Hello,

We overhaul truck and rail axles. Our fitters hold heavy impact wrenches at arm's length for hours, and the bays have no crane and often no free socket. We want an unpowered tool-support trolley: an arm on a wheeled stand that one person pushes to the job and that carries the tool's weight. We expect to take 120 a year.

Tools weigh 5 to 16 kg. The first is an 8 kg pneumatic wrench with a 1 inch drive and a round case of 94 mm. The tool must reach 1.5 m from the arm's mounting on the trolley, and work with its axis from 0.3 to 1.4 m above the floor. At least 700 mm of that should be one free movement by hand. Once set for a tool, the arm should stay where it is let go. The tool's carrying point must also lock in directions no more than 60 degrees apart.

With 16 kg at full reach in any permitted direction, the trolley must hold 1.3 times the overturning moment, however its wheels stand. If a tool comes off, nothing may break loose.

Our aisles allow 1.2 m of width, wheels included. The mezzanine allows 200 kg with the tool. Our truck's forks are 125 x 40 mm (ISO 2328 class II), 300 mm between centres. The handle must take a 400 N shove. We need room for sockets, 280 x 240 mm, and a way to park the arm for moving.

It works indoors at 5 to 40 °C, among grit and oil. Fingers must be kept out of moving parts.

Your firm, as we understand it, cuts, bends, welds, machines and coats metal, and has suppliers for castings, forgings, extrusions, plastics, rubber, springs, sewn goods and standard parts.

Regards,
Workshop equipment purchasing

**Design reasoning**

**What 16 kg does at 1.67 m**

The tool weighs 157 N. I lay out an arm of 1.67 m from its first swivel to the carrying loop and allow 16 kg for the arm itself, centred 0.84 m out. The first swivel then sees 157 x 1.67 + 160 x 0.84 = 397 N m. That moment, not the weight, sizes most of the arm. When a hinge stands at 90 degrees the same load becomes twist, so every member between the hinges must resist twist as well as bending.

**Staying upright in a 1.2 m aisle**

A wider track is the light way to stability, but the aisle stops it. The castors swivel 380 mm from the centre line and trail by 48. Turned outward, their pedals make the trolley 1,050 mm wide. Turned inward, the wheels touch the floor only 332 mm out.

There the load and arm overturn with 157 x 1.34 + 160 x 0.51 = 292 N m. Without ballast the remaining 74 kg would hold 241 N m, and the trolley would fall. Even a track that filled the 1.2 m would put the wheels only 407 mm out, and hold 295 N m against 268, only 1.1 times. Three weights of about 25 kg bring it to 149 kg x 9.81 x 0.332 = 485 N m, or 1.7 times. One weight lies between the uprights and two hang behind the rear one, where they also work against an arm pointing ahead.

The legs rise from a low spine over the castors. Two pockets, 144 x 44 mm inside, lie across the spine at 300 mm centres for the forks.

**Two ways of changing height**

A counterweighted beam would need 48 kg at 0.5 m behind its pivot for 16 kg at 1.5 m, and it would swing behind the fitter. Springs do it without that mass.

One lifting parallelogram could give 700 mm, but its spring would store about 255 N x 0.70 m = 180 J. Two in series, with 260 mm links swinging 55.5 degrees each way, give 4 x 260 x sin 55.5 = 857 mm and ask no more than about 110 J of either spring. The elbow between them lets the arm fold into a loop for parking.

Height beyond that is set rarely, so the arm rides on a mast carriage with 778 mm of travel, hung on a hand winch. The rope carries 365 N. Each crank turn lifts 44 mm and needs 365 x 28 / (4 x 148) = 17 N before friction. The winch's load-pressure brake holds it.

**A carriage that must not jam**

About 424 N m reaches the rail. Plain pads 180 mm apart on the rail's 45-degree flanks would press with 3.3 kN at each end, and would lock against the 365 N weight at a friction of only 0.06. Plastic pads in grit cannot promise less. I buy a roller cassette with its matched V-rail and adjustable preload. Its maker must still confirm it for 424 N m in every arm direction.

A hard pull of 200 N on the crank against the top stop gives 4.2 kN in the rope and about 8 kN on the sheave. Its 15 x 12 mm bush then sees 44 MPa, and a hollow alloy steel axle carries it in both mast walls.

**Swivels that carry moment**

The root pin is 30 mm alloy steel, bent by 397 N m to 150 MPa, and to an estimated 165 at the groove for its locking pin. It drops into two flanged bushes, and the locking pin keeps it there.

The next two hinges should come apart by hand for service, so they use 10 mm ball-lock pins; the elbow has a plain 10 mm pin with a clip. A bare pin would bend. A 16 mm sleeve round each pin takes the bending, and the tang turns on that sleeve. At the first of them 350 N m over 30 mm is 11.7 kN, about 45 MPa on average and an estimated 110 at the mouths of the bushes, whose woven lining is rated for 180.

The extension is two 22 x 2 mm steel tubes, 104 mm apart. They turn 350 N m into 3.4 kN of push and pull. A tie bar in each tube clamps the end yokes, and epoxy in the sockets takes the twist. The extension's forks are milled from heat-treated 42CrMo4. The root link, yokes and rear blocks are 7075.

Between its ends the root link is a solid bar of 24 x 40 mm. Full twist puts 350,000 / (0.236 x 40 x 24²) = 64 MPa of shear in it. A slot to lighten it would see an estimated 205 MPa, which would limit its life at full load and reach, and a crack there would drop arm and tool.

**Balancing 5 to 16 kg with one spring each**

Each segment has a diagonal extension spring of 8 mm wire. A knob and self-locking screw raise its rear anchor and so lengthen its lever. A level segment lifts 75 to 320 N. At 16 kg the outer one needs about 204 N, and the inner, which also carries the outer, 255 N.

The inner spring then pulls up to 2.48 kN, with 8 x 2,480 x 50 / (π x 8³) = 617 MPa of shear. The spring maker must confirm its life.

As a segment rises its spring shortens and pulls less, so it lifts less than a level one and does not run away. The anchor's track leans back 11 degrees to limit that loss, but at the top stop the inner segment still lifts only about 218 N of the 255 N it needs.

If 16 kg drops off at the bottom, each segment gains about 157 N x 0.43 m = 67 J. Two polyurethane strips between its links are meant to take the blow, with the thin margin given below.

**Hanging, turning and parking the tool**

A bent 18 x 4 mm stainless tube carries the sling in a closed pigtail. The sling's strap cinches round the wrench case. The post turns while its plunger is held out, and locks in one of eight holes, 45 degrees apart. For parking, a flat ring under the end block is lifted past the gate of a snap hook on the carriage.

Padded sleeves cover links and springs against fingers and grit, except for gaps underneath. There is no wiring. The winch rope is the only cable, and the wrench's air hose stays free of the arm.

**Making 120 a year**

- Base, mast and tray post are sawn hollow section with laser-cut plates, welded and powder-coated. Square cuts and plain mitres keep the jigs simple.
- End blocks, forks and yokes are milled. Castings or forgings would need tooling and still need every bore machined.
- The 480 links a year share one extruded channel, sawn and milled.
- The ballast shells are rotationally moulded with draft and a filling port, then filled with concrete.
- Pins and sleeves are turned, with ground journals. Sleeve cloth is cut flat and sewn.
- Castors, rail, cassette, winch, springs, bushes, plungers and hook are bought.

**Assembly and service**

The base is welded and coated first. Mast and tray post bolt between gussets, then come sheave, castors, weights, rail and winch. Each segment is closed round a slack spring. A long draw screw then tensions it with the segment on its lower stop, and slackens it again for service. The arm is then pinned together, and the hook post and sling come last. Tools are changed with the arm parked.

**Check against the request**

- Load 5 to 16 kg: met by the spring range at level. Missed near the top, where the springs fall short of 16 kg, as given below.
- Reach 1.5 m: met for tool heights of 0.3 to 1.4 m with the carriage set to suit, at 1.62 m or more, and 1.67 m with the arm level. With both segments on a stop it is only 1.45 m.
- Tool axis 0.3 to 1.4 m: met. It reaches about 1.6 m at the top, and below 0.3 m with the carriage down.
- Free movement 700 mm: met, 857 mm.
- Stays where let go: to be tested with the 8 kg wrench, where I estimate up to 13 N of imbalance against 10 to 25 N of bush drag. Missed near the top at 16 kg, where the arm sinks unless held with up to 37 N. Before release each segment needs an adjustable friction brake at a pivot; it will make the tool heavier to move. The inner one must hold most near 45 degrees of lift, 33.5 N x 0.26 m x cos 45° = 6.2 N m. Only 6 mm lies between cheek and sleeve, so its place and the way to reach its adjuster are still to be worked out.
- Locking directions: met, 45 degrees.
- Stability 1.3: met by calculation, 1.7 to the side with the wheels turned in. Straight ahead with the front wheels trailing back it is 1.5 (about 700 against 453 N m). With the wheels outward the side figure is 2.4, so that is how they should stand at work.
- Tool coming off: missed for now. The strips should absorb about 78 J against 67 J, a thin margin, and there is no damper or lift lock. Before release each segment must get a damper that slows its rise, sized by drop tests with 16 kg; it will also resist a quick lift by hand. Its force, stroke and place are still to be worked out, as the 58 mm spring fills the links' 60 mm channel.
- Width 1.2 m: met, 1,050 mm.
- Mass 200 kg: not yet certain. I estimate 173 kg with the wrench and 181 kg with a 16 kg tool, without brakes, dampers and finger guards. The sum must be repeated with them, and the first trolley weighed.
- Forks: met, with 19 mm to spare in width and 4 in height.
- Handle, 400 N: met, at most about 120 MPa in its arms.
- Socket tray: met, the mat is 311 x 271 mm.
- Parking: met by ring and hook.
- Grit and oil: to be tested. The sleeves are the segments' only seals.
- Fingers: missed for now. Underneath, the sleeves are open 80 mm wide behind and 28 mm ahead, where the links swing. The winch's gears can also be reached from below, where their guard stops short. All these gaps need guards before release.
- 5 to 40 °C: not shown. The strips' 78 J and the epoxy's strength must be checked at both temperatures.

The model still lacks the friction brakes, the dampers and the finger guards. One more weak spot is mine. The winch has no slip clutch, so the rope path has to survive a hard pull on the crank. The top stop's M8 screw and the 3 mm end cap that meets it are still to be worked out for that.

design.py (build123d, millimetres) builds the pieces and their assembly, and ends with product, the parts list, where each made piece names the folder of its shop programs. Its other words: bodies: what moves as one, the first standing still; joins: how the copies of a body hold; joints: a tree, each at 0 in the pose drawn; stops: copies that meet at the end of a range; loops: pins that close a linkage; couples: gears, screws, belts and cables; springs: their two ends; cables: drawn only; order: each copy with the way it comes from, and how far; show: about six seconds of the product at work; slings: cloth or cord fast to two bodies; carries: the load of its use; yearly: how many are made in a year; spec: the ratings, loads, sizes and flows of such a product; drives: what moves each axis; tools: tool points with their payload. Part 1 of 4:

FILE: design.py
"""Tool-support trolley: ballasted base, winch mast, and a two-segment spring arm with extension, hook post and sling."""

import functools
import math
from itertools import product as pairs
from types import SimpleNamespace

from build123d import *


SIDES = (-1, 1)
X, Y, Z = Vector(1, 0, 0), Vector(0, 1, 0), Vector(0, 0, 1)
ON_FLOOR = (Align.CENTER, Align.CENTER, Align.MIN)
HANGING = (Align.CENTER, Align.CENTER, Align.MAX)

DOWEL_PRESS = 0.02  # a pressed dowel's hole is reamed so much under size
BUSH_PRESS = 0.04  # a wrapped bush comes so much over its H7 seat

# Base
TUBE_W, TUBE_D, TUBE_WALL = 75, 50, 3
BASE_Z = 50
DECK_Z = BASE_Z + TUBE_W
POST_X = -740
MIDDLE_X = POST_X / 2
LEG_X = ((TUBE_W - TUBE_D) / 2, POST_X - (TUBE_W - TUBE_D) / 2)
SPINE_L = LEG_X[0] - LEG_X[1] - TUBE_D
CASTOR_H, CASTOR_Y, CASTOR_TRAIL, WHEEL_D, WHEEL_W = 200, 380, 48, 160, 46
CASTOR_HOLE, FOOT_HOLE, RAIL_HOLE = 13, 11, 9  # clearance for M12, M10 and M8
CASTOR_NUT_Z = CASTOR_H - 26  # the bolt's lock nut sits inside the fork
CASTOR_SLEEVE = (18, 2.5, TUBE_W - 2 * TUBE_WALL - 0.4)
LEG_KNEE, LEG_ANGLE, LEG_TIP = 90, 50, 410
LEG_RISE = CASTOR_H - BASE_Z
LEG_SLOPE_L = LEG_RISE / math.sin(math.radians(LEG_ANGLE))
LEG_SHOULDER = LEG_KNEE + LEG_RISE / math.tan(math.radians(LEG_ANGLE))
POCKET_W, POCKET_H, POCKET_L, POCKET_PITCH = 150, 50, 380, 300  # for 125 x 40 forks, ISO 2328 class II
GUSSET_T, GUSSET_TOP, GUSSET_REACH = 5, 260, 135  # welded over 0.25 shims, so that the coated uprights slide in; drawn touching
FOOT_BOLTS_Z = (150, 195, 240)
NUT_BAR_W, NUT_BAR_T, NUT_BAR_L, NUT_BAR_Z = 25, 10, 122, DECK_Z + 8
PLUG_WELD_D = 10  # nut bars and nut strip are bolted in place and welded through the uprights' walls, under gussets and rail
FOOT_WELDS_Z = [(low + high) / 2 for low, high in zip(FOOT_BOLTS_Z, FOOT_BOLTS_Z[1:])]
PEG_D, PEG_WALL, PEG_L, PEG_PITCH, PEG_PLATE_T = 26.9, 2.6, 224, 106, 5

# Weights: 25 kg each
WEIGHT_L, WEIGHT_W, WEIGHT_R, WEIGHT_TAPER = 560, 220, 55, 9
WEIGHT_PARTING, WEIGHT_SHOULDER, WEIGHT_RIDGE, WEIGHT_H = 42, 122, 142, 148
WEIGHT_WALL, BALLAST_SHRINK = 4, 0.6
TUNNEL_W, TUNNEL_H, GROOVE_W, GROOVE_H = 136, 55, 128, 22
CROSS_X, CROSS_Y, RECESS_L, RECESS_Y = (58, 190), (55, 83), 146, 97
RECESS_BLEND, GROOVE_BLEND, TUNNEL_BLEND = 6, 4, 5
WEIGHT_HOLE, HOOD_R, PORT_D, PORT_Z = 32, 30, 48, 70
REAR_WEIGHT_X, HANGER_TOP, HANGER_L = -920, 260, 225

# Tray and push handle
TRAY_Z, TRAY_L, TRAY_W, TRAY_H, TRAY_T, TRAY_X = 947, 320, 280, 28, 2, -737
TRAY_EARS, TRAY_RELIEF = (TRAY_T - 0.2, 2 * TRAY_T), 1  # of the short and the long rims, from so far above their bends
MAT_T, MAT_HOLE, MAT_PITCH, MAT_CORNER = 10, 13, 19, 3
ARM_T, ARM_DEPTH, ARM_FRONT_X, ARM_SPLAY, ARM_BEND_R = 5, 50, -606, 52, 6
ARM_RIB_L, ARM_SLOPE_L, ARM_TOP_L, ARM_RISE = 291, 132, 88, 141
BAR_D, BAR_WALL = 32, 2
RIB_T, RIB_W = 5, 230

# Mast, rail and carriage
MAST_TOP, MAST_WALL, MAST_CAP_T = 1340, 4, 6  # the cap guards the sheave and keeps the rope on it
RAIL_L = MAST_TOP - DECK_Z
MAST_L = RAIL_L - MAST_CAP_T
SHEAVE_X, SHEAVE_Z, SHEAVE_HOLE = 17, 1290, 18
SHEAVE_D, SHEAVE_W, SHEAVE_ROPE_R, ROPE_D = 80, 12, 36, 4
# 200 N on the crank against the top stop put 8 kN on the sheave: 44 MPa in its bush, 310 MPa of bending in its hollow axle, which the bolt only holds in place
SHEAVE_JOURNAL, SHEAVE_SEAT, SHEAVE_AXLE_BORE, SHEAVE_PLAY = 15, 17, 10.2, 0.2
SHEAVE_SPACER = (SHEAVE_JOURNAL, SHEAVE_HOLE - 0.1, (TUBE_D - SHEAVE_W) / 2 - SHEAVE_PLAY)
GROOVE_R, GROOVE_FLARE = 2.25, 15
SHEAVE_SLOT_W, SHEAVE_SLOT, ROPE_SLOT, RAIL_SLOT = 16, (1240, 1350), (1180, 1280), (1230, 1334)
ROLLER_Z, ROLLER_D, ROLLER_PIN_D = 1248, 22, 4  # keeps the rope off the rail when the carriage is low
ROLLER_PIN_HOLE = ROLLER_PIN_D - 0.02
ROLLER = (ROLLER_PIN_D + 0.1, ROLLER_D, SHEAVE_SLOT_W - 0.5)
EYE_T, EYE_R, EYE_HOLE, EYE_OUT = 10, 28, 30, 24
RAIL_X, RAIL_W, RAIL_D, VEE_X, VEE_DEPTH = TUBE_W / 2, 50, 30, 19.5, 7.5
RACE_W, RACE_T = 7.5, 1.5
RAIL_PITCH = 80
RAIL_HOLES_Z = [175 + RAIL_PITCH * k for k in range(13)]
STRIP_WELDS_Z = [z - RAIL_PITCH / 2 for z in RAIL_HOLES_Z[2::2]]
RAIL_BORE_D, RAIL_BORE_DEPTH, RAIL_BORE_CHAMFER = 20, 12, 1
NUT_STRIP_W, NUT_STRIP_L = 20, RAIL_HOLES_Z[-1] + 15 - NUT_BAR_Z
STOP_Z, STOP_Y, STOP_DEPTH, STOP_R = (140, 1117), -11, 16, 6.5
CARRIAGE_Z, CARRIAGE_L, CARRIAGE_W, CARRIAGE_BACK, CARRIAGE_SEAM, CARRIAGE_FRONT, CAP_T = 947, 180, 100, 8, 36, 50, 3
PLATE_TAP, CAP_TAP, M4_DEPTH, M5_DEPTH, TETHER_TAP = 19, 9, 12, 14, 11  # depths of tapped holes
CAP_SCREWS = [(x, 40 * side) for x in (16, 34) for side in SIDES]
GIB_T, GIB_TRAVEL, GIB_SCREWS_Z = 8, 1, (-60, 0, 60)  # set screws in the far side take up the rail's tolerance
PLATE_X, PLATE_T, PLATE_EAR = RAIL_X + CARRIAGE_FRONT, 6, 68
PLATE_SCREWS = list(pairs((-76, 76), (-35, 0, 35)))
LUG_EYE, LUG_R, LUG_HOLE = 127, 12, 9  # 90 MPa with 200 N on the crank, against the top stop
LUG_FLARE = (122, 47, 34)  # centre and radius of the hollows beside the lug
MOUNT_L, MOUNT_W, MOUNT_H, MOUNT_AXIS = 75, 50, 76, 48
SNAP_Y, SNAP_OUT, SNAP_ROD, SNAP_TOP, SNAP_KNEE, SNAP_SCREWS = -59, -101, 10, 1020, 960, (-45, 45)
SNAP_SLANT, SNAP_NOSE, GATE_L, SNAP_HEEL, GATE_OPEN = 11, 22, 52, 16, 29  # nose, gate and heel follow each other down the slant

# Winch
DRUM_X, DRUM_Z, DRUM_ROPE_R = -163, 738, 28
GEAR_MODULE, GEAR_TEETH, PINION_TEETH, PINION_ANGLE = 2.5, 48, 12, -54  # 4:1, 44 of rope a turn of the crank
GEAR_CENTRES = GEAR_MODULE * (GEAR_TEETH + PINION_TEETH) / 2
PINION = (GEAR_CENTRES * math.cos(math.radians(PINION_ANGLE)), GEAR_CENTRES * math.sin(math.radians(PINION_ANGLE)))
WINCH_HALF, WINCH_T, WINCH_R, CRANK_L = 42, 3, 68, 148
STAND_Z, STAND_H, STAND_L, WINCH_PLATE_T, WINCH_PLATE_H = 699, 100, 32, 6, 144
WINCH_X = -TUBE_W / 2 - STAND_L - WINCH_PLATE_T
WINCH_BOLTS = list(pairs((-18, 18), (-61, 61)))

# Arm: hinges and extension
ARM_Z = 1030
ROOT_X = PLATE_X + PLATE_T + MOUNT_AXIS
ROOT_L, ROOT_BOSS_R, ROOT_FOOT, ROOT_BAR_W, ROOT_BAR_H, ROOT_NECK, ROOT_CHAMFER = 150, 25, 37, 24, 40, 108, 1
ROOT_PIN_D, ROOT_PIN_IN = 30, 48  # 400 N m at full reach bend it with 150 MPa, 165 at the groove
LOCK_PIN_D, LOCK_PIN_X, LOCK_PIN_DOWN, LOCK_GROOVE_R, BAIL_WIRE, BAIL_L, BAIL_SWING = 6, 16.5, 19, 3.25, 2.5, 48, 15
ROOT_VENT = 3
ROOT_BUSH = (ROOT_PIN_D, 34, 14, 42, 2)  # bore, outside, length, flange, flange thickness
MOUNT_TOP = ARM_Z - ROOT_FOOT - ROOT_BUSH[4]
TANG_H, TANG_R, HINGE_PIN_D = 46, 13, 10
# A hinge's bushes run on a stiff sleeve round its pin, which is left with little more than shear. The 350 N m of full reach press them with 44 MPa,
# and 110 at their mouths; their woven lining bears 180 while it swings
HINGE_BUSH = (16, 18, 16, 24, 1)
FORK_GAP, FORK_H = TANG_H + 2 * HINGE_BUSH[4] + 0.2, 75
EXTENSION_L, EXT_TUBE_D, EXT_TUBE_WALL, EXT_TUBE_Z = 324, 22, 2, 52
KNUCKLE_R, KNUCKLE_THROAT, KNUCKLE_SLOT_X, KNUCKLE_L, TONGUE_W = 13, 21, 25, 44, 12
KNUCKLE_H, KNUCKLE_RAMP = 80, (7.5, 10.5)  # the prongs stand proud round the pin
KNUCKLE_PINS, KNUCKLE_PIN_D = [(36, 22 * side) for side in SIDES], 6
KNUCKLE_PIN_HOLE, TONGUE_PIN_HOLE = KNUCKLE_PIN_D - DOWEL_PRESS, KNUCKLE_PIN_D + 0.03  # tight in the steel, a slip fit in the aluminium
YOKE_X, YOKE_R, YOKE_HALF, YOKE_CHAMFER, YOKE_BORE_X, YOKE_WEB_W = (12, 54), 15, 14, 2, 20, 22
YOKE_GAP, YOKE_TONGUE_W, EXT_SOCKET_D = FORK_H + 0.2, TONGUE_W - 0.1, EXT_TUBE_D + 0.2  # the sockets leave room for a bond line
# A tie bar in each tube draws the sockets' floors onto its ends with 12 kN, where full reach pulls with 3.4; the sockets' walls take the prying, their epoxy bond the twist
TIE_D, TIE_SHORT, TIE_TAP, TIE_SCREW_L, TIE_HOLE, TIE_COUNTERSINK = 16, 0.25, 28, 30, 8.5, 19
COUNTERSUNK_HEAD = 17.92  # M8, ISO 10642

# Arm: lift segments. The sleeves cover these
TANG_L, LINK_L, PIVOT_Z, ELBOW_X, SOCKET_X = 115, 260, 38, 65, 50
LINK_HALF, LINK_ROOM, LINK_BACK, LINK_WEB, LINK_EDGE, LINK_BOSS_R, LINK_TAPER = 38.5, 30, 35, 5, 13, 12.5, 52
# A pivot bears up to 3.2 kN, and 1.9 kN of thrust: 40 MPa in its bush, 13 on the flange. The bushes' drag is 10 to 25 N at the tool, and keeps it where it is let go
TRUNNION_D = 10
PIVOT_BUSH = (TRUNNION_D, 12, 8, 18, 1)
SPOT_FACE_D, SPOT_FACE_Y, END_PLAY = 19, 38, 0.1
CHEEK_IN, CHEEK_OUT, CHEEK_R, CORNER_R, FRONT_WALL_X, REAR_WALL_X = SPOT_FACE_Y + PIVOT_BUSH[4] + END_PLAY, 48, 16, 6.5, 20, -18
TRUNNION_FLANGE, TRUNNION_FLANGE_T, TRUNNION_SCREWS = 28, 2.5, (-10, 10)
TRUNNION_L, AXLE_TRUNNION_L = CHEEK_OUT - LINK_ROOM, 28  # only the two that carry the spring's axle stand into the channel, where the coil swings
TRUSS_X, TRUSS = -82, (((-14, 15), (0, 3), (14, 15)), ((-14, -15), (14, -15), (0, -3)), ((-18, -12), (-4, 0), (-18, 12)), ((18, -12), (18, 12), (4, 0)))
TANG_HOLE, TANG_SIDE_HOLE, TANG_SIDE_DEPTH, TANG_SIDE_HOLES = 5, 4, 3, [(-100, 18 * side) for side in SIDES]
# An arm that loses 16 kg at its lower stop flies up with 67 J a segment; squeezed by 40%, its two bumpers take 78 J, 6 degrees past the upper stop
BUMPER_L, BUMPER_H, BUMPER_W, BUMPER_RIB, BUMPER_DEPTH = 210, 17, 8.5, 4, 5
BUMPER_PRESS = 0.3  # a bumper's rib comes so much wider than its groove
LIFT_LIMIT = math.degrees(math.acos((2 * LINK_EDGE + BUMPER_H) / (2 * PIVOT_Z)))
# The anchor pin's track starts just ahead of the lower pivot and leans back, so that at every setting a segment lifts less above level than at it
TRACK_X, TRACK_LEAN, TRACK_MIDDLE, ANCHOR_REACH, ANCHOR_DROP = 2, 11, 28, 27, 6  # the reach keeps the coil off the lower bearing plate
SCREW_D, SCREW_PITCH, JOURNAL_D, GUIDE_D, GUIDE_Y = 12, 1.75, 8, 10, 16
SEAT_Z, BEARING_PLATE_T, ADJUSTER_HALF, ADJUSTER_BACK = 36, 10, 25, -47.5
GUIDE_L, GUIDE_SEAT_D, GUIDE_SEAT_DEPTH, GUIDE_VENT = 85, GUIDE_D + 0.03, 6.7, 8  # the shafts lie shut in between the plates
SEAT_FRONT, SEAT_SCREWS = 4, [(-2.5, 30 * side) for side in SIDES]
SHOULDER_D, SHOULDER_L, SHOULDER_THREAD_L, SHOULDER_HEAD = 6, 12, 9.5, (10, 4.5)  # ISO 7379: the shoulders locate a plate and take the spring's pull
SEAT_COUNTERBORE, SEAT_REAMED, SEAT_TAPPED = (10.5, SHOULDER_HEAD[1]), 8, 21
SCREW_BUSH, THRUST_WASHER = (JOURNAL_D, 10, 8.5, 15, 1), (JOURNAL_D, 14, 1.2)
SCREW_SHOULDER = SEAT_Z - SCREW_BUSH[4] - THRUST_WASHER[2] - END_PLAY
CARRIER_H, CLEVIS_HALF, ANCHOR_PIN_D = 34, 14, 8
ANCHOR_PIN_HOLE = ANCHOR_PIN_D - DOWEL_PRESS
CARRIER_TRAVEL = SCREW_SHOULDER - CARRIER_H / 2
KNOB_Z, KNOB_D, KNOB_H, KNOB_HUB_L, KNOB_HUB_D, KNOB_SCREW_Z, KNOB_FLAT, KNOB_FLAT_L = 84, 42, 18, 19, 15, 7, 3, 12
# A level segment lifts 75 to 320 N, as its carrier stands; 16 kg asks 204 N of the outer, 255 N of the inner. Trimmed for the wrench, they stray by 6 and 13 N at most.
# At 16 kg the inner spring pulls 1200 to 2480 N: 620 MPa of shear, and 665 with the knob at its end, where its wire may bear 765.
# With the coils' curvature a full stroke is a range of 390 MPa; the wire, peened while the spring is stretched, endures about 450
SPRING_D, SPRING_WIRE, SPRING_COILS, PLUG_COILS, SPRING_RATE, SPRING_TENSION = 58, 8, 15, 2, 22, 450
SPRING_FREE = (SPRING_COILS + 2 * PLUG_COILS) * SPRING_WIRE
PLUG_HEX, PLUG_HEX_H, PLUG_FLOOR = 24, 4, 10
ROD_END_D, ROD_END_W, ROD_END_BALL_W, ROD_END_L, ROD_END_THREAD_L, THIN_NUT_H = 24, 9, 12, 42, 25, 4  # ISO 12240-4, series K
CLEVIS_GAP = ROD_END_BALL_W + 2 * END_PLAY
AXLE_W, AXLE_HALF, DRAW_HOLE, DRAW_SCREW_L = 20, LINK_ROOM - PIVOT_BUSH[4] - 2 * END_PLAY, 8.5, 110
REAR_PLUG, FRONT_PLUG = 35, AXLE_W / 2 + PLUG_HEX_H  # from each pin to the coil

# Sleeves of padded neoprene cloth: a wrap between two seams, with a tapered flap behind and a cuff ahead. Sizes are inside; without creases
SLEEVE_T, SLEEVE_HALF, SLEEVE_R, SLEEVE_SEAMS, SLEEVE_GAP = 3, 54, 25, (30, 226), 1
TAPE_L, TAPE_W, TAPE_T, CLOSURE_W = 140, 20, 2, 40  # hook-and-loop on the upper link's back and under the wrap
PAD_L, PAD_W, PAD_X = 40, 12, 10  # fasteners between the blocks' cheeks and the sleeve's ends
SLEEVE_TOP = PIVOT_Z + LINK_BACK + TAPE_T
SLEEVE_L, SLEEVE_X = SLEEVE_SEAMS[1] - SLEEVE_SEAMS[0], sum(SLEEVE_SEAMS) / 2
FLAP_TAPER, CUFF_TAPER, CUFF_L = 13, 17, 38
FLAP_GAP, SPIGOT_GAP, SPIGOT_GAP_L = 80, 28, 70  # underneath, the sleeve is cut away where the lower link, the spigot and the elbow swing
FLAP_EDGE = [(36, -80), (36, -62), (60, -34, 15), (60, 21, 6), (6, 58), (7, 59.5), (61, 25, 4), (71, 46, 20), (94, 51), (94, 80)]  # from the side, back from its seam
KNOB_SLOT_X, KNOB_SLOT, KNOB_SLIT = 75, (28, 18), (50, 4)
PANEL_X, PANEL_L, PANEL_H, PANEL_T = 138, 172, 80, 1.5

# Post, index and dock
SOCKET_H, SOCKET_R, SOCKET_CORNER_X, SPIGOT_D, SPIGOT_TIP, SPIGOT_HOLE, SPIGOT_HOLE_Z = 96, 21, 36, 16, 147, 5, -119
SOCKET_POCKET, SOCKET_POCKET_X, SOCKET_POCKET_DEPTH = (26, 44, 6), 15, 3
POST_BUSH = (SPIGOT_D, 18, 16, 24, 1)
# The post is cold-drawn tube, eighth-hard, and is nowhere welded
POST_D, POST_WALL, POST_H, POST_BEND_R, POST_RISE, POST_REACH = 18, 4, 323, 60, 7, 330
# It stands pinned in the spigot's head, under the collar. The spigot is heat-treated bar: 135 MPa at its shoulder, 225 in the fillet, of 600
SPIGOT_HEAD_D, SPIGOT_HEAD_H, SPIGOT_FILLET, POST_FOOT, POST_SOCKET_D, POST_PIN_D, POST_PIN_L, POST_PIN_Z = 25, 37, 1.5, 5, POST_D + 0.1, 5, 24, 20
# A circlip and its washer under the lower bush keep the post in when the arm flies up; they lie inside the dock ring
CLIP_GROOVE_D, CLIP_T, CLIP_WASHER = 15.2, 1, (SPIGOT_D, 22, 1.2)  # DIN 471, DIN 988
CLIP_Z = -SOCKET_H - 2 * POST_BUSH[4] - 2 * END_PLAY - CLIP_WASHER[2]
PIGTAIL_R, PIGTAIL_PITCH, PIGTAIL_TURN = 43, 27, 440
COLLAR_D, COLLAR_H, INDEX_Z, INDEX_HOLES, INDEX_PIN_D, COLLAR_SCREW_Z = 40, 40, 12, 8, 5, 30
INDEX_ANGLE, PIN_BODY_IN, PIN_BODY_OUT, PIN_BODY_W, PIN_BODY_H, PIN_BODY_SCREW = 120, 22, 38, 30, 26, 10
INDEX_HOLE, COLLAR_SCREW_L, PIN_BODY_COUNTERBORE = INDEX_PIN_D + 0.2, 8, (7.5, 4.2)
INDEX_STROKE, PULL_RING_R, PULL_RING_AT, PULL_RING_SWING = 6, 13, 62, -70
DOCK_T, DOCK_EYE, DOCK_HOLE, DOCK_R = 5, (30, -9), 24, 18
DOCK_SCREWS = [(-18, 22 * side) for side in SIDES]
TETHER_T, TETHER_SCREWS = 4, (-28, 18)

# Sling and wrench
WEB_T, LANYARD_W, STRAP_W, LANYARD_DROP, STRAP_LAP = 1.5, 20, 25, 212, 18
LANYARD_EYE_R, STRAP_SPREAD, STRAP_TAIL = 16, 48, 50
BUCKLE_BARS, BUCKLE_BAR_D = (11, 23), 3  # down the strap's flank
HAMMER_R = 47

ROOT_TURN, EXTENSION_TURN, TIP_TURN, ELBOW_TURN, POST_TURN = 27, -23, -109, -105, 72
INNER_LIFT, OUTER_LIFT, INNER_CARRIER, OUTER_CARRIER = 7, -9, -2.6, -9.5
WRENCH_YAW, WRENCH_TILT = 30, 15


def sin(degrees):
    return math.sin(math.radians(degrees))


def cos(degrees):
    return math.cos(math.radians(degrees))


def outline(*corners):
    """A polygon; a corner's third number is its radius."""
    with BuildSketch() as sketch:
        with BuildLine():
            Polyline([c[:2] for c in corners], close=True)
        make_face()
        for x, y, radius in (c for c in corners if len(c) > 2):
            fillet(sketch.vertices().sort_by_distance((x, y, 0))[0], radius)
    face = sketch.sketch.face()
    return face if face.normal_at().Z > 0 else -face


def belt(*wheels):
    """The outline of a belt laid anticlockwise round (x, y, radius): 0 is a sharp corner, a negative radius a hollow one."""
    runs = []
    for (x0, y0, r0), (x1, y1, r1) in zip(wheels, wheels[1:] + wheels[:1]):
        heading = math.degrees(math.atan2(y1 - y0, x1 - x0) - math.asin((r1 - r0) / math.hypot(x1 - x0, y1 - y0)))
        runs.append(((x0 + r0 * sin(heading), y0 - r0 * cos(heading)), (x1 + r1 * sin(heading), y1 - r1 * cos(heading)), heading))
    with BuildSketch() as sketch:
        with BuildLine():
            for (start, end, heading), (after, _, _) in zip(runs, runs[1:] + runs[:1]):
                Line(start, end)
                if math.dist(end, after) > 1e-6:
                    TangentArc(end, after, tangent=(cos(heading), sin(heading)))
        make_face()
    return sketch.sketch.face()


def both_sides(*half):
    """Corners or wheels below the x axis, from left to right, and their mirror images."""
    return (*half, *((p[0], -p[1], *p[2:]) for p in half[::-1] if p[1]))


def turned(*profile):
    """A round piece about z from (radius, z) corners."""
    with BuildPart() as part:
        revolve(Plane.XZ * outline(*profile), Axis.Z)
    return part.part


def drilled(diameter, depth):
    """A blind hole down from z = 0, with the drill's point."""
    return turned((0, 1), (0, -depth - 0.3 * diameter), (diameter / 2, -depth), (diameter / 2, 1))


def tube(outside, wall, length):
    with BuildPart() as part:
        with BuildSketch():
            Circle(outside / 2)
            if wall:
                Circle(outside / 2 - wall, mode=Mode.SUBTRACT)
        extrude(amount=length)
    return part.part


def ring(bore, outside, length):
    return tube(outside, (outside - bore) / 2, length)


def box_tube(length, width, height, wall=TUBE_WALL, start=0, end=0):
    """Hollow section along x from 0; start and end lean the cuts about y."""
    with BuildPart() as part:
        with BuildSketch(Plane.YZ.offset(-height)):
            RectangleRounded(width, height, 2 * wall)
            RectangleRounded(width - 2 * wall, height - 2 * wall, wall, mode=Mode.SUBTRACT)
        extrude(amount=length + 2 * height)
        split(bisect_by=Plane((0, 0, 0), z_dir=(cos(start), 0, -sin(start))))
        split(bisect_by=Plane((length, 0, 0), z_dir=(-cos(end), 0, sin(end))))
    return part.part


def k_factor(thickness, radius):
    return 0.38 if radius <= thickness else 0.43 if radius <= 3 * thickness else 0.5


def allowance(thickness, angle, radius):
    return math.radians(abs(angle)) * (radius + k_factor(thickness, radius) * thickness)


def leg_places(thickness, bends):
    """Where the flat blank lies for each leg of a folded piece. A bend is (x of its start, angle, inside radius)."""
    places = [Location()]
    for x, angle, radius in bends:
        centre = thickness + radius if angle > 0 else -radius
        places.append(places[-1] * Pos(x, 0, centre) * Rot(0, -angle, 0) * Pos(-x - allowance(thickness, angle, radius), 0, -centre))
    return places


def folded(blank, thickness, bends):
    box = blank.bounding_box()
    starts = [box.min.X] + [x + allowance(thickness, angle, radius) for x, angle, radius in bends]

    def between(x0, x1):
        return (blank & Face.make_rect(x1 - x0, box.size.Y + 2, Plane(((x0 + x1) / 2, box.center().Y, 0)))).faces()

    with BuildPart() as part:
        for place, start, (x, angle, radius) in zip(leg_places(thickness, bends), starts, [*bends, (box.max.X, 0, 0)]):
            plane = Plane(place)
            for face in between(start, x):
                extrude(place * face, thickness, dir=plane.z_dir)
            if angle:
                zone = between(x, x + allowance(thickness, angle, radius))[0].bounding_box()
                edge = Face.make_rect(zone.size.Y, thickness, Plane.YZ.shift_origin((0, zone.center().Y, thickness / 2)).offset(x))
                axis = Axis(plane.from_local_coords((x, 0, thickness + radius if angle > 0 else -radius)), plane.y_dir * (-1 if angle > 0 else 1))
                revolve(place * edge, axis, abs(angle))
    return part.part


def strip(width, thickness, *run):
    """Blank, thickness and bends of a band: straight lengths with (angle, radius) between them."""
    x, bends = 0, []
    for item in run:
        if isinstance(item, tuple):
            bends.append((x, *item))
            item = allowance(thickness, *item)
        x += item
    return outline((0, -width / 2), (x, -width / 2), (x, width / 2), (0, width / 2)), thickness, bends


def noose(radius, spread, gap, thickness, neck_r=5):
    """The run of a band round a teardrop eye, from neck to neck, and how far the eye's centre lies from the neck."""
    flank = (radius * cos(spread) - gap / 2 - (neck_r + thickness) * (1 - cos(spread))) / sin(spread)
    run = ((-spread, neck_r), flank, (180 + 2 * spread, radius), flank, (-spread, neck_r))
    return run, (neck_r + thickness + radius) * sin(spread) + flank * cos(spread)


def gear(teeth, shift):
    """Involute teeth of 20 degrees; the first points along x."""
    pitch_r = GEAR_MODULE * teeth / 2
    base_r, root_r, tip_r = pitch_r * cos(20), pitch_r + GEAR_MODULE * (shift - 1.25), pitch_r + GEAR_MODULE * (shift + 1)

    def half_angle(r):
        pressure = math.acos(min(base_r / r, 1))
        on_pitch = (math.pi / 2 + 2 * shift * math.tan(math.radians(20)) - 0.06) / teeth
        return math.degrees(on_pitch + math.tan(math.radians(20)) - math.radians(20) - math.tan(pressure) + pressure)

    radii = [root_r + (tip_r - root_r) * k / 5 for k in range(6)]
    flanks = [(r, -half_angle(r)) for r in radii] + [(r, half_angle(r)) for r in radii[::-1]]
    return outline(*((r * cos(a + 360 * k / teeth), r * sin(a + 360 * k / teeth)) for k in range(teeth) for r, a in flanks))


# Standard parts

def hex_bolt(d, length):
    flats, head = {8: (13, 5.3), 10: (16, 6.4), 12: (18, 7.5)}[d]
    with BuildPart() as part:
        with BuildSketch():
            RegularPolygon(flats / 2, 6, major_radius=False)
        extrude(amount=head)
        add(turned((0, 0), (flats, 0), (flats, head - flats * 0.3), (flats * 0.48, head), (0, head)), mode=Mode.INTERSECT)
        Cylinder(d / 2, length, align=HANGING)
    return part.part


def lock_nut(d):
    flats, body, height = {8: (13, 6.8, 9.2), 10: (16, 8.4, 11.4), 12: (18, 10.8, 14.4)}[d]
    with BuildPart() as part:
        with BuildSketch():
            RegularPolygon(flats / 2, 6, major_radius=False)
        extrude(amount=body)
        add(turned((0, body), (flats * 0.47, body), (flats * 0.4, height), (0, height)))
        Hole(d / 2)
    return part.part


def thin_nut():
    with BuildPart() as part:
        with BuildSketch():
            RegularPolygon(13 / 2, 6, major_radius=False)
            Circle(8 / 2, mode=Mode.SUBTRACT)
        extrude(amount=THIN_NUT_H)
    return part.part


def socket_screw(d, length, head, socket_floor, thread_top=0):
    flats = {4: 2.5, 5: 3, 6: 3, 8: 5}[d]
    with BuildPart() as part:
        add(turned((0, -length), (d / 2 - 0.5, -length), (d / 2, 0.5 - length), (d / 2, thread_top), *head, (0, head[-1][1])))
        with BuildSketch(Plane.XY.offset(socket_floor)):
            RegularPolygon(flats / 2, 6, major_radius=False)
        extrude(amount=2 * d, mode=Mode.SUBTRACT)
    return part.part


def cap_screw(d, length):
    r = {4: 3.5, 5: 4.25, 8: 6.5}[d]
    return socket_screw(d, length, [(r, 0), (r, 0.9 * d), (0.9 * r, d)], 0.45 * d)


def button_screw(d, length):
    r, h = {4: 3.8, 5: 4.75, 8: 7}[d], 0.55 * d
    return socket_screw(d, length, [(r, 0), (r, 0.15 * h), (0.9 * r, 0.4 * h), (0.45 * r, h)], 0.3 * h)


def countersunk_screw(d, length):
    return socket_screw(d, length, [(COUNTERSUNK_HEAD / 2, 0)], -3.5, (d - COUNTERSUNK_HEAD) / 2)


def shoulder_screw():
    r, (head, height) = SHOULDER_D / 2 - 0.01, SHOULDER_HEAD
    return socket_screw(5, SHOULDER_L + SHOULDER_THREAD_L, [(r, -SHOULDER_L), (r, 0), (head / 2, 0), (head / 2, height - 0.5), (head / 2 - 0.5, height)], 2, -SHOULDER_L)


def set_screw(d, length):
    return socket_screw(d, length, [(d / 2 - 0.3, 0.01)], -0.4 * length)


def dowel(d, length):
    return turned((0, 0), (d / 2 - 0.6, 0), (d / 2, 0.6), (d / 2, length - 0.6), (d / 2 - 0.6, length), (0, length))


def spring_pin(d, length):
    r, bore = (d + DOWEL_PRESS) / 2, 0.3 * d
    with BuildPart() as part:
        add(turned((bore, 0), (r - 0.4, 0), (r, 1), (r, length - 1), (r - 0.4, length), (bore, length)))
        Box(d, 0.5, length, align=(Align.MIN, Align.CENTER, Align.MIN), mode=Mode.SUBTRACT)
    return part.part


def flanged_bush(bore, outside, length, flange, thickness, mouth_r=0):
    """The flange stands on z = 0."""
    r = (outside + BUSH_PRESS) / 2
    mouth = [(bore / 2, thickness, mouth_r)] if mouth_r else [(bore / 2 + 0.5, thickness), (bore / 2, thickness - 0.5)]
    return turned((bore / 2, -length), (r - 0.5, -length), (r, 0.5 - length), (r, 0), (flange / 2, 0), (flange / 2, thickness), *mouth)


def ball_lock_pin(d, grip, tip):
    """The head stands on z = 0, its button sunk in a cup; two balls stand out beyond the grip."""
    r = d / 2
    with BuildPart() as part:
        add(turned((0, -grip - tip), (r - 1, -grip - tip), (r - 0.03, 1 - grip - tip), (r - 0.03, 0), (1.4 * r, 0), (1.4 * r, 0.3 * r), (1.2 * r, 0.6 * r), (1.2 * r, 2.8 * r),
                   (1.9 * r, 3.8 * r), (1.9 * r, 4 * r), (1.7 * r, 4 * r), (r, 3 * r), (0.7 * r, 3 * r), (0.7 * r, 3.7 * r, 1), (0, 3.7 * r)))
        with Locations(*[(0, side * (0.7 * r + 0.5), -grip - 0.3 * r - 0.2) for side in SIDES]):
            Sphere(0.3 * r)
    return part.part


def e_clip():
    with BuildPart() as part:
        with BuildSketch():
            Circle(8)
            Circle(4, mode=Mode.SUBTRACT)
            add(outline((0, -3.3), (3, -3.3), (9, -5), (9, 5), (3, 3.3), (0, 3.3)), mode=Mode.SUBTRACT)
        extrude(amount=1)
    return part.part


def circlip():
    """It hangs from z = 0, open toward x."""
    with BuildPart() as part:
        with BuildSketch():
            with Locations((-0.5, 0)):
                Circle(CLIP_GROOVE_D / 2 + 1.7)
            with Locations(*[(9, 2.4 * side) for side in SIDES]):
                Circle(2)
                Circle(0.85, mode=Mode.SUBTRACT)
            Circle(CLIP_GROOVE_D / 2, mode=Mode.SUBTRACT)
            Rectangle(SPIGOT_D, 1.4, align=(Align.MIN, Align.CENTER), mode=Mode.SUBTRACT)
        extrude(amount=-CLIP_T)
    return part.part


def lead_in(part, diameter, size=0.5):
    """The mouths of all bores of that diameter, for a chamfer."""
    rims = [e for e in part.edges().filter_by(GeomType.CIRCLE) if e.is_closed and abs(e.radius - diameter / 2) < 1e-3]
    flats = part.faces().filter_by(GeomType.PLANE)
    return [e for e in rims if any(e.is_same(inner) for face in flats for wire in face.inner_wires() for inner in wire.edges())], size


# Base

def make_spine():
    return box_tube(SPINE_L, TUBE_D, TUBE_W)


def make_leg_centre():
    return box_tube(2 * LEG_KNEE, TUBE_D, TUBE_W, start=LEG_ANGLE / 2, end=-LEG_ANGLE / 2)


def make_leg_slope():
    return box_tube(LEG_SLOPE_L, TUBE_D, TUBE_W, start=LEG_ANGLE / 2, end=LEG_ANGLE / 2)


def make_leg_end():
    with BuildPart() as part:
        add(box_tube(LEG_TIP - LEG_SHOULDER, TUBE_D, TUBE_W, start=-LEG_ANGLE / 2))
        with Locations((CASTOR_Y - LEG_SHOULDER, 0)):
            Hole(CASTOR_HOLE / 2)
    return part.part


def make_castor_sleeve():
    return tube(*CASTOR_SLEEVE)


def make_fork_pocket():
    return box_tube(POCKET_L, POCKET_W, POCKET_H)


def gusset_blank():
    """x from the upright's centre toward the middle of the trolley, y the height."""
    leg, edge, foot = TUBE_D - TUBE_W / 2, TUBE_W / 2, BASE_Z + 8
    with BuildSketch() as sketch:
        add(outline((leg, foot), (GUSSET_REACH, foot, 4), (GUSSET_REACH, DECK_Z - 4), (95, DECK_Z + 22, 60), (edge - 6, 212, 25), (edge - 6, GUSSET_TOP, 5),
                    (8 - edge, GUSSET_TOP, 5), (8 - edge, DECK_Z), (leg, DECK_Z)))
        with Locations(*[(0, z) for z in FOOT_BOLTS_Z]):
            Circle(FOOT_HOLE / 2, mode=Mode.SUBTRACT)
    return sketch.sketch


def make_gusset():
    with BuildPart() as part:
        extrude(gusset_blank(), GUSSET_T)
    return part.part


def make_nut_bar():
    """Welded inside the foot of an upright, along x."""
    with BuildPart() as part:
        Box(NUT_BAR_L, NUT_BAR_T, NUT_BAR_W, align=(Align.MIN, Align.CENTER, Align.CENTER))
        with Locations(Plane.XZ):
            with Locations(*[(z - NUT_BAR_Z, 0) for z in FOOT_BOLTS_Z]):
                Hole(10 / 2)
    return part.part


def make_peg_plate():
    with BuildPart() as part:
        with BuildSketch():
            RectangleRounded(84, PEG_PITCH + 50, 10)
        extrude(amount=PEG_PLATE_T)
    return part.part


def make_peg():
    return tube(PEG_D, PEG_WALL, PEG_L)


def make_hanger():
    return box_tube(HANGER_L, TUBE_D, TUBE_W)


# Castors: origin on the floor under the swivel, the wheel trailing along x

def make_castor_head():
    bore = CASTOR_HOLE / 2
    return turned((bore, CASTOR_NUT_Z), (12, CASTOR_NUT_Z), (12, CASTOR_H - 22), (30, CASTOR_H - 22), (30, CASTOR_H - 16), (47, CASTOR_H - 16), (47, CASTOR_H - 11, 3),
                  (38, CASTOR_H - 5, 6), (20, CASTOR_H - 4), (17, CASTOR_H), (bore, CASTOR_H))


def make_castor_fork():
    top, axle = CASTOR_H - 16.2, (CASTOR_TRAIL, WHEEL_D / 2)
    with BuildPart() as part:
        extrude(Plane.XZ * belt((*axle, 17), (100, 132, -28), (106, top - 18, 0), (100, top - 8, 0), (-38, top - 8, 0), (-30, 150, 6)), 32, both=True)
        with Locations((0, 0, top - 13)):
            Box(240, 57, 140, align=HANGING, mode=Mode.SUBTRACT)
        add(turned((0, top - 13), (43, top - 13), (47, top - 8), (47, top), (30.2, top), (30.2, top - 6.2), (0, top - 6.2)))
        with BuildSketch(Plane.XY.offset(top - 8)):
            Circle(30.2)
        extrude(amount=10, mode=Mode.SUBTRACT)
        Hole(13)
        with BuildSketch(Plane.XZ):
            with Locations(axle):
                Circle(6)
        extrude(amount=36, both=True)
        for side in SIDES:
            with BuildSketch(Plane.XZ.offset(32 * side)):
                with Locations(axle):
                    RegularPolygon(9.5, 6, major_radius=False)
            extrude(amount=8 * side)
    return part.part


def make_castor_pedal():
    top = CASTOR_H - 24.2
    with BuildPart() as part:
        extrude(Plane.XZ * outline((72, top), (101, top), (108, top - 9), (143, top - 22), (145, top - 18), (111, top - 5), (103, top + 4), (72, top + 4)), 22, both=True)
        extrude(Plane.XZ * outline((80, top + 4), (86, top + 4), (88, top + 12), (104, top + 14), (104, top + 17), (84, top + 16)), 13, both=True)
    return part.part


def make_wheel_centre():
    half = WHEEL_W / 2
    return turned((6.1, -28), (15, -28), (17, -8), (52, -8), (56, -half), (62, -half), (62, half), (56, half), (52, 8), (17, 8), (15, 28), (6.1, 28))


def make_tyre():
    half = WHEEL_W / 2
    return turned((62, -half), (WHEEL_D / 2, 1 - half, 9), (WHEEL_D / 2, half - 1, 9), (62, half))


# Weights

def arch(plane, width, height, inset=0):
    """A channel under the weight."""
    half = width / 2 + inset
    with BuildPart() as part:
        extrude(plane * outline((-half - 2, -10), (half + 2, -10), (half - 2, height + inset, 8 + inset), (2 - half, height + inset, 8 + inset)), WEIGHT_L, both=True)
    return part.part


@functools.cache
def weight_body(inset=0):
    """The moulding's outside, or with the wall as inset its inside. The cross on one weight nests under the next."""
    def plan(z, length, width, radius, inset=inset):
        with BuildSketch(Plane.XY.offset(z)) as sketch:
            RectangleRounded(length - 2 * inset, width - 2 * inset, radius - inset)
        return sketch.sketch

    def rim(builder, z, inner=False):
        faces = [f for f in builder.faces().filter_by(Plane.XY) if abs(f.center().Z - z) < 1e-3]
        return [e for f in faces for wire in (f.inner_wires() if inner else [f.outer_wire()]) for e in wire.edges()]

    shoulder, (x0, x1), (y0, y1) = WEIGHT_SHOULDER - inset, (v - inset for v in CROSS_X), (v - inset for v in CROSS_Y)
    quarter = [(-x1, -y0, 30 - inset), (-x0, -y0, 8 + inset), (-x0, -y1, 16 - inset)]
    with BuildPart(mode=Mode.PRIVATE) as crown:
        extrude(plan(shoulder, WEIGHT_L, WEIGHT_W, WEIGHT_R), -10)
        extrude(Pos(0, 0, shoulder) * outline(*both_sides(*quarter, *((-x, y, r) for x, y, r in quarter[::-1]))), WEIGHT_RIDGE - WEIGHT_SHOULDER, taper=5)
        fillet(rim(crown, shoulder, inner=True), 2 + inset)
        fillet(rim(crown, WEIGHT_RIDGE - inset), 6 - inset)
        extrude(plan(WEIGHT_RIDGE - inset, 2 * CROSS_X[0] - 18, PEG_PITCH + 14, 12, inset * 0.47), WEIGHT_H - WEIGHT_RIDGE, taper=40)
        Box(2 * CROSS_X[1] + 40, 2 * CROSS_Y[1] + 5, 2 * WEIGHT_H, mode=Mode.INTERSECT)
    with BuildPart(mode=Mode.PRIVATE) as recess:
        extrude(plan(WEIGHT_PARTING + 2 - inset, RECESS_L, 60, 10, -inset), WEIGHT_H, taper=-5)
        fillet(rim(recess, WEIGHT_PARTING + 2 - inset), 3 + inset)
    with BuildPart() as part:
        waist = plan(WEIGHT_PARTING, WEIGHT_L, WEIGHT_W, WEIGHT_R)
        extrude(waist, shoulder - WEIGHT_PARTING, taper=WEIGHT_TAPER)
        extrude(waist, WEIGHT_PARTING - inset, dir=(0, 0, -1), taper=2)
        fillet(rim(part, shoulder), 13 - inset)
        fillet(rim(part, inset), 6 - inset)
        add(crown.part)
        hood = HOOD_R - inset * 0.4
        face = Plane.YZ.offset(WEIGHT_L / 2 - 0.5 - inset) * belt((0, PORT_Z, hood), (-hood, WEIGHT_PARTING - 1, 0), (hood, WEIGHT_PARTING - 1, 0))
        extrude(face, 13, dir=(-1, 0, 0), taper=-45)
        recesses = [Pos(0, side * (RECESS_Y + 30)) * recess.part for side in SIDES]
        for hollow, blend in ((recesses, RECESS_BLEND), (arch(Plane.YZ, GROOVE_W, GROOVE_H, inset), GROOVE_BLEND), (arch(Plane.XZ, TUNNEL_W, TUNNEL_H, inset), TUNNEL_BLEND)):
            add(hollow, mode=Mode.SUBTRACT)
            if not inset:
                fillet(part.edges(Select.NEW), blend)
        with Locations(*[(0, side * PEG_PITCH / 2) for side in SIDES]):
            Hole(WEIGHT_HOLE / 2 + inset)
    return part.part


def port_plug(inset=0):
    with BuildPart() as part:
        with BuildSketch(Plane.YZ.offset(WEIGHT_L / 2 - 10)):
            with Locations((0, PORT_Z)):
                Circle(PORT_D / 2 - inset)
        extrude(amount=9.5)
    return part.part


def make_weight_shell():
    with BuildPart() as part:
        add(weight_body())
        add([weight_body(WEIGHT_WALL), port_plug()], mode=Mode.SUBTRACT)
    return part.part


def make_ballast():
    with BuildPart() as part:
        add([weight_body(WEIGHT_WALL + BALLAST_SHRINK), port_plug(BALLAST_SHRINK)])
    return part.part


# Tray post: the uprights lie along x from their foot, their 75 side along z

def make_tray_post():
    with BuildPart() as part:
        add(box_tube(TRAY_Z - DECK_Z, TUBE_D, TUBE_W))
        with Locations(Plane.XZ):
            with Locations(*[(z - DECK_Z, 0) for z in FOOT_BOLTS_Z]):
                Hole(FOOT_HOLE / 2)
            with Locations(*[(z - DECK_Z, 0) for z in FOOT_WELDS_Z]):
                Hole(PLUG_WELD_D / 2)
    return part.part


TRAY_FLOOR = (TRAY_L / 2 - 2 * TRAY_T, TRAY_W / 2 - 2 * TRAY_T)


def tray_rim(k):
    """The flat of a short (0) or a long (1) rim, x out from the tray's middle."""
    out, half = TRAY_FLOOR[k], TRAY_FLOOR[1 - k]
    foot, ear = out + allowance(TRAY_T, 90, TRAY_T), half + TRAY_EARS[k]
    return outline(*both_sides((out - 1, -half), (foot + TRAY_RELIEF, -half), (foot + TRAY_RELIEF, -ear), (foot + TRAY_H - 2 * TRAY_T, -ear)))


def make_tray():
    """The floor and four rims, whose ears close the corners."""
    with BuildPart() as part:
        Box(2 * TRAY_FLOOR[0], 2 * TRAY_FLOOR[1], TRAY_T, align=ON_FLOOR)
        for k in range(4):
            with Locations(Rot(0, 0, 90 * k)):
                add(folded(tray_rim(k % 2), TRAY_T, [(TRAY_FLOOR[k % 2], 90, TRAY_T)]))
    return part.part


def make_mat():
    length, width = TRAY_L - 4 * TRAY_T - 1, TRAY_W - 4 * TRAY_T - 1
    with BuildPart() as part:
        with BuildSketch():
            RectangleRounded(length, width, MAT_CORNER)
            with GridLocations(MAT_PITCH, MAT_PITCH, int(length / MAT_PITCH), int(width / MAT_PITCH)):
                Circle(MAT_HOLE / 2, mode=Mode.SUBTRACT)
        extrude(amount=MAT_T)
    return part.part


def handle_arm_flat(side):
    """A rib under the tray that splays outward and rises to the push bar; x runs rearward, y is up on side 1."""
    bend = allowance(ARM_T, ARM_SPLAY, ARM_BEND_R)
    slope, knee = ARM_RIB_L + bend, ARM_RIB_L + bend + ARM_SLOPE_L
    end = knee + bend + ARM_TOP_L
    corners = [(0, 0), (0, -22), (55, -ARM_DEPTH), (slope, -ARM_DEPTH), (knee, ARM_RISE - ARM_DEPTH), (end, ARM_RISE - ARM_DEPTH, 20), (end, ARM_RISE, 20), (knee, ARM_RISE), (slope + 6, 0)]
    return outline(*((x, side * y, *r) for x, y, *r in corners)), ARM_T, [(ARM_RIB_L, ARM_SPLAY, ARM_BEND_R), (knee, -ARM_SPLAY, ARM_BEND_R)]


def make_near_handle_arm():
    return folded(*handle_arm_flat(-1))


def make_far_handle_arm():
    return folded(*handle_arm_flat(1))


BAR_SEAT = (leg_places(ARM_T, handle_arm_flat(1)[2])[-1] * Pos(handle_arm_flat(1)[0].bounding_box().max.X - ARM_DEPTH / 2, ARM_RISE - ARM_DEPTH / 2)).position
BAR_L = TUBE_D + 2 * BAR_SEAT.Z


def make_push_bar():
    return tube(BAR_D, BAR_WALL, BAR_L)


def make_cross_rib():
    half = RIB_W / 2
    with BuildPart() as part:
        extrude(outline((-half, 0), (-half, -45, 10), (25 - half, -45, 10), (-50, -22, 30), (50, -22, 30), (half - 25, -45, 10), (half, -45, 10), (half, 0)), RIB_T)
    return part.part


# Mast

def make_mast():
    """Its front wall, which takes the rail, is at -z."""
    with BuildPart() as part:
        add(box_tube(MAST_L, TUBE_D, TUBE_W, MAST_WALL))
        with Locations(Plane.XZ):
            with Locations(*[(z - DECK_Z, 0) for z in FOOT_BOLTS_Z]):
                Hole(FOOT_HOLE / 2)
            with Locations(*[(z - DECK_Z, 0) for z in FOOT_WELDS_Z]):
                Hole(PLUG_WELD_D / 2)
            with Locations((SHEAVE_Z - DECK_Z, -SHEAVE_X)):
                Hole(SHEAVE_HOLE / 2)
        with BuildSketch():
            with Locations(*[(z - DECK_Z, 0) for z in RAIL_HOLES_Z]):
                Circle(RAIL_HOLE / 2)
            with Locations(*[(z - DECK_Z, 0) for z in STRIP_WELDS_Z]):
                Circle(PLUG_WELD_D / 2)
            with Locations((sum(SHEAVE_SLOT) / 2 - DECK_Z, 0)):
                RectangleRounded(SHEAVE_SLOT[1] - SHEAVE_SLOT[0], SHEAVE_SLOT_W, 5.5)
        extrude(amount=-TUBE_W, mode=Mode.SUBTRACT)
        with BuildSketch():
            with Locations((sum(ROPE_SLOT) / 2 - DECK_Z, 0)):
                SlotOverall(ROPE_SLOT[1] - ROPE_SLOT[0], 12)
        extrude(amount=TUBE_W, mode=Mode.SUBTRACT)
    return part.part


def make_nut_strip():
    """Welded inside the mast's front wall, along x; it takes the rail's screws."""
    with BuildPart() as part:
        Box(NUT_STRIP_L, NUT_STRIP_W, NUT_BAR_T, align=(Align.MIN, Align.CENTER, Align.CENTER))
        with Locations(*[(z - NUT_BAR_Z, 0) for z in RAIL_HOLES_Z]):
            Hole(8 / 2)
    return part.part


def make_mast_cap():
    with BuildPart() as part:
        with BuildSketch():
            RectangleRounded(TUBE_W, TUBE_D, 2 * MAST_WALL)
        extrude(amount=MAST_CAP_T)
    return part.part


def make_lifting_eye():
    with BuildPart() as part:
        with BuildSketch():
            add(belt((-EYE_OUT, 0, EYE_R), (0, -EYE_R, 0), (0, EYE_R, 0)))
            with Locations((-EYE_OUT, 0)):
                Circle(EYE_HOLE / 2, mode=Mode.SUBTRACT)
        extrude(amount=EYE_T)
    return part.part


def make_stand_off():
    return box_tube(STAND_L, TUBE_D, STAND_H)


def make_winch_plate():
    with BuildPart() as part:
        with BuildSketch():
            RectangleRounded(2 * WINCH_HALF + 6, WINCH_PLATE_H, 6)
            with Locations(*WINCH_BOLTS):
                Circle(9 / 2, mode=Mode.SUBTRACT)
            Circle(4, mode=Mode.SUBTRACT)  # vents the stand-off for welding
        extrude(amount=WINCH_PLATE_T)
    return part.part

def sheave_profile():
    r, half, seat, floor = SHEAVE_D / 2, SHEAVE_W / 2, SHEAVE_SEAT / 2, SHEAVE_ROPE_R - ROPE_D / 2
    apex = floor + GROOVE_R - GROOVE_R / sin(GROOVE_FLARE)
    mouth = (r - apex) * math.tan(math.radians(GROOVE_FLARE))
    return [(seat, -half), (r, -half), (r, -mouth), (apex, 0, GROOVE_R), (r, mouth), (r, half), (seat + 0.5, half), (seat, half - 0.5)]


def make_sheave():
    return turned(*sheave_profile())


def make_sheave_bush():
    bore, r, half = SHEAVE_JOURNAL / 2, (SHEAVE_SEAT + BUSH_PRESS) / 2, SHEAVE_W / 2
    return turned(*both_sides((bore, -half), (r - 0.5, -half), (r, 0.5 - half)))


def sheave_axle_profile():
    """In one piece from wall to wall of the mast. Its thick end lies in the near wall; in the far one the spacer is slipped over its journal."""
    bore, journal, thick, half = SHEAVE_AXLE_BORE / 2, SHEAVE_JOURNAL / 2 - 0.02, SHEAVE_SPACER[1] / 2, TUBE_D / 2
    shoulder = half - SHEAVE_SPACER[2]
    return [(bore, -half), (journal - 0.5, -half), (journal, 0.5 - half), (journal, shoulder), (thick, shoulder), (thick, half), (bore, half)]


def make_sheave_axle():
    return turned(*sheave_axle_profile())


def make_sheave_spacer():
    return ring(*SHEAVE_SPACER)


# Rail, bought with the cassette: its maker beds the raceways, grinds them in place to 0.02, and cuts, slots and drills it to order

RACE_END = VEE_DEPTH / sin(45)


def flank(side, along, deep=0):
    """A point of the rail's near V-groove: so far from the apex along the front or rear flank, and so deep under it."""
    return VEE_X + side * (along + deep) * cos(45), VEE_DEPTH - RAIL_W / 2 - (along - deep) * sin(45)


def rail_section():
    """x out from the mast. Each flank has a bed for a raceway."""
    bed = [(RACE_END, 0), (RACE_END, RACE_T), (RACE_END - RACE_W, RACE_T), (RACE_END - RACE_W, 0)]
    return both_sides((0, -RAIL_W / 2), *(flank(-1, *p) for p in bed), *(flank(1, *p) for p in bed[::-1]), (RAIL_D, -RAIL_W / 2, 1))


def make_rail():
    with BuildPart() as part:
        extrude(outline(*rail_section()), RAIL_L)
        with Locations(Plane.YZ.offset(RAIL_D)):
            with Locations(*[(0, z - DECK_Z) for z in RAIL_HOLES_Z]):
                CounterBoreHole(RAIL_HOLE / 2, RAIL_BORE_D / 2, RAIL_BORE_DEPTH)
            with Locations(*[(STOP_Y, z - DECK_Z) for z in STOP_Z]):
                Hole(8 / 2, STOP_DEPTH)
        chamfer(*lead_in(part, RAIL_BORE_D, RAIL_BORE_CHAMFER))
        with BuildSketch(Plane.YZ):
            with Locations((0, sum(RAIL_SLOT) / 2 - DECK_Z)):
                RectangleRounded(SHEAVE_SLOT_W, RAIL_SLOT[1] - RAIL_SLOT[0], 6.5)
        extrude(amount=RAIL_D, mode=Mode.SUBTRACT)
        with Locations(Plane.XZ):
            with Locations((VEE_X, ROLLER_Z - DECK_Z)):
                Hole(ROLLER_PIN_HOLE / 2)
    return part.part


def make_raceway():
    with BuildPart() as part:
        Box(RACE_W, RACE_T, RAIL_L)
    return part.part


def make_rope_roller():
    return ring(*ROLLER)



ROLLER_RIB = [flank(side, along, -0.1) for side, along in ((1, 12), (1, 4.5), (-1, 4.5), (-1, 12))]
GIB_BACK = GIB_T - ROLLER_RIB[0][1]


def carriage_section():
    half, y = CARRIAGE_W / 2, ROLLER_RIB[0][1]
    seam = [(CARRIAGE_SEAM - 0.5, -half), (CARRIAGE_SEAM, 0.5 - half), (CARRIAGE_SEAM + 0.5, -half)]
    return both_sides((RAIL_D + 1, y), *ROLLER_RIB, (CARRIAGE_BACK, y), (CARRIAGE_BACK, -half, 2), *seam, (CARRIAGE_FRONT, -half, 2))


def gib_section(play=0):
    """The far rib is a strip of its own, in a slot."""
    return outline(*((x, -y) for x, y in ROLLER_RIB), (ROLLER_RIB[-1][0], GIB_BACK + play), (ROLLER_RIB[0][0], GIB_BACK + play))


def make_carriage():
    with BuildPart() as part:
        extrude(outline(*carriage_section()), CARRIAGE_L / 2, both=True)
        extrude(gib_section(GIB_TRAVEL), CARRIAGE_L / 2, both=True, mode=Mode.SUBTRACT)
        with Locations(Plane.YZ.offset(CARRIAGE_FRONT)):
            with Locations(*[(y, z) for z, y in PLATE_SCREWS]):
                Hole(8 / 2, PLATE_TAP)
        with Locations(*[(x, y, side * CARRIAGE_L / 2) for x, y in CAP_SCREWS for side in SIDES]):
            Cylinder(4 / 2, 2 * CAP_TAP, mode=Mode.SUBTRACT)
        with Locations(*[Pos(VEE_X, CARRIAGE_W / 2, z) * Rot(-90, 0, 0) for z in GIB_SCREWS_Z]):
            Hole(6 / 2, CARRIAGE_W / 2 - GIB_BACK)
    return part.part


def make_carriage_gib():
    with BuildPart() as part:
        extrude(gib_section(), CARRIAGE_L / 2, both=True)
    return part.part


def make_end_cap():
    half, clear = CARRIAGE_W / 2, RAIL_W / 2 + 1
    with BuildPart() as part:
        with BuildSketch():
            add(outline(*both_sides((RAIL_D + 1, -clear), (CARRIAGE_BACK, -clear), (CARRIAGE_BACK, -half, 2), (CARRIAGE_FRONT, -half, 2))))
            with Locations(*CAP_SCREWS):
                Circle(4.5 / 2, mode=Mode.SUBTRACT)
        extrude(amount=CAP_T)
    return part.part


def carriage_plate_blank():
    """x is up; the ear on the near side takes the snap hook, the lug the shackle."""
    near, far, top, (x, y, flare) = PLATE_EAR - 6, 6 - CARRIAGE_W / 2, CARRIAGE_L / 2 - 8, LUG_FLARE
    with BuildSketch() as sketch:
        add(belt((-top - 2, far, 6), (top, far, 6), (x, -y, -flare), (LUG_EYE, 0, LUG_R), (x, y, -flare), (top, near, 6), (-top - 2, near, 6)))
        with Locations(*PLATE_SCREWS):
            Circle(9 / 2, mode=Mode.SUBTRACT)
        with Locations(*[(z, -SNAP_Y) for z in SNAP_SCREWS]):
            Circle(6 / 2, mode=Mode.SUBTRACT)
        with Locations((LUG_EYE, 0)):
            Circle(LUG_HOLE / 2, mode=Mode.SUBTRACT)
    return sketch.sketch


def make_carriage_plate():
    with BuildPart() as part:
        extrude(carriage_plate_blank(), PLATE_T)
    return part.part


def make_mount_block():
    """Origin on the swivel axis, at the top."""
    with BuildPart() as part:
        half = MOUNT_W / 2
        extrude(outline(*both_sides((-MOUNT_AXIS, -half), (MOUNT_L - MOUNT_AXIS, -half, 6))), -MOUNT_H)
        Hole(ROOT_BUSH[1] / 2)
        chamfer(*lead_in(part, ROOT_BUSH[1]))
        with Locations(Plane.XZ):
            with Locations((LOCK_PIN_X, -LOCK_PIN_DOWN)):
                Hole(LOCK_PIN_D / 2 + 0.05)
    return part.part


def bent_rod(diameter, path):
    with BuildPart() as part:
        with BuildSketch(Plane(path @ 0, z_dir=path % 0)):
            Circle(diameter / 2)
        sweep(path=path)
    return part.part


BAIL_OUT, BAIL_EYE = (MOUNT_W + BAIL_WIRE) / 2, (LOCK_PIN_D + BAIL_WIRE) / 2


def make_locking_pin():
    """Origin in the middle of the block; the bail's eyes lie under the head and round the tip."""
    r, head, tip = LOCK_PIN_D / 2, BAIL_OUT + BAIL_WIRE / 2, -BAIL_OUT - 7
    return turned((0, tip), (r - 1, tip), (r, tip + 1), (r, head), (r + 2, head), (r + 2, head + 3, 2), (0, head + 3))


def make_locking_bail():
    """Spring wire; x runs from the pin to the bow, which lies on the block's front."""
    with BuildLine() as path:
        FilletPolyline((BAIL_EYE, 0, BAIL_OUT), (BAIL_L, 0, BAIL_OUT), (BAIL_L, 0, -BAIL_OUT), (BAIL_EYE, 0, -BAIL_OUT), radius=5)
    with BuildPart() as part:
        add(bent_rod(BAIL_WIRE - 0.1, path.wire()))
        with Locations(*[(0, 0, side * BAIL_OUT) for side in SIDES]):
            Torus(BAIL_EYE, BAIL_WIRE / 2)
    return part.part


# Snap hook: x is the product's y, y its z, and it is tapped from behind. The dock ring rides on the rod above the nose

SNAP_X = PLATE_X + PLATE_T + SNAP_ROD / 2
GATE = Pos(SNAP_OUT, SNAP_KNEE) * Rot(0, 0, 90 + SNAP_SLANT) * Pos(-SNAP_NOSE - GATE_L, 0)  # on the gate's rivet, x toward the nose
GATE_TONGUE, GATE_RIVET = 4, 3.5


def gate_room(gap):
    """What the gate takes of the loop: its fork round the heel's tongue, and a scarf that shuts against the nose from inside."""
    r = SNAP_ROD / 2 + 0.5
    with BuildPart() as part:
        extrude(belt((0, 0, r + gap), (GATE_L + r + gap, -r - gap, 0), (GATE_L - r + gap, r + gap, 0)), r, both=True)
        with BuildSketch():
            Circle(r + 0.5 - gap)
            Rectangle(2 * r, 4 * r, align=(Align.MAX, Align.CENTER))
            Circle(GATE_RIVET / 2 + gap / 4, mode=Mode.SUBTRACT)
        extrude(amount=GATE_TONGUE / 2 + 0.2 - gap, both=True, mode=Mode.SUBTRACT)
    return part.part
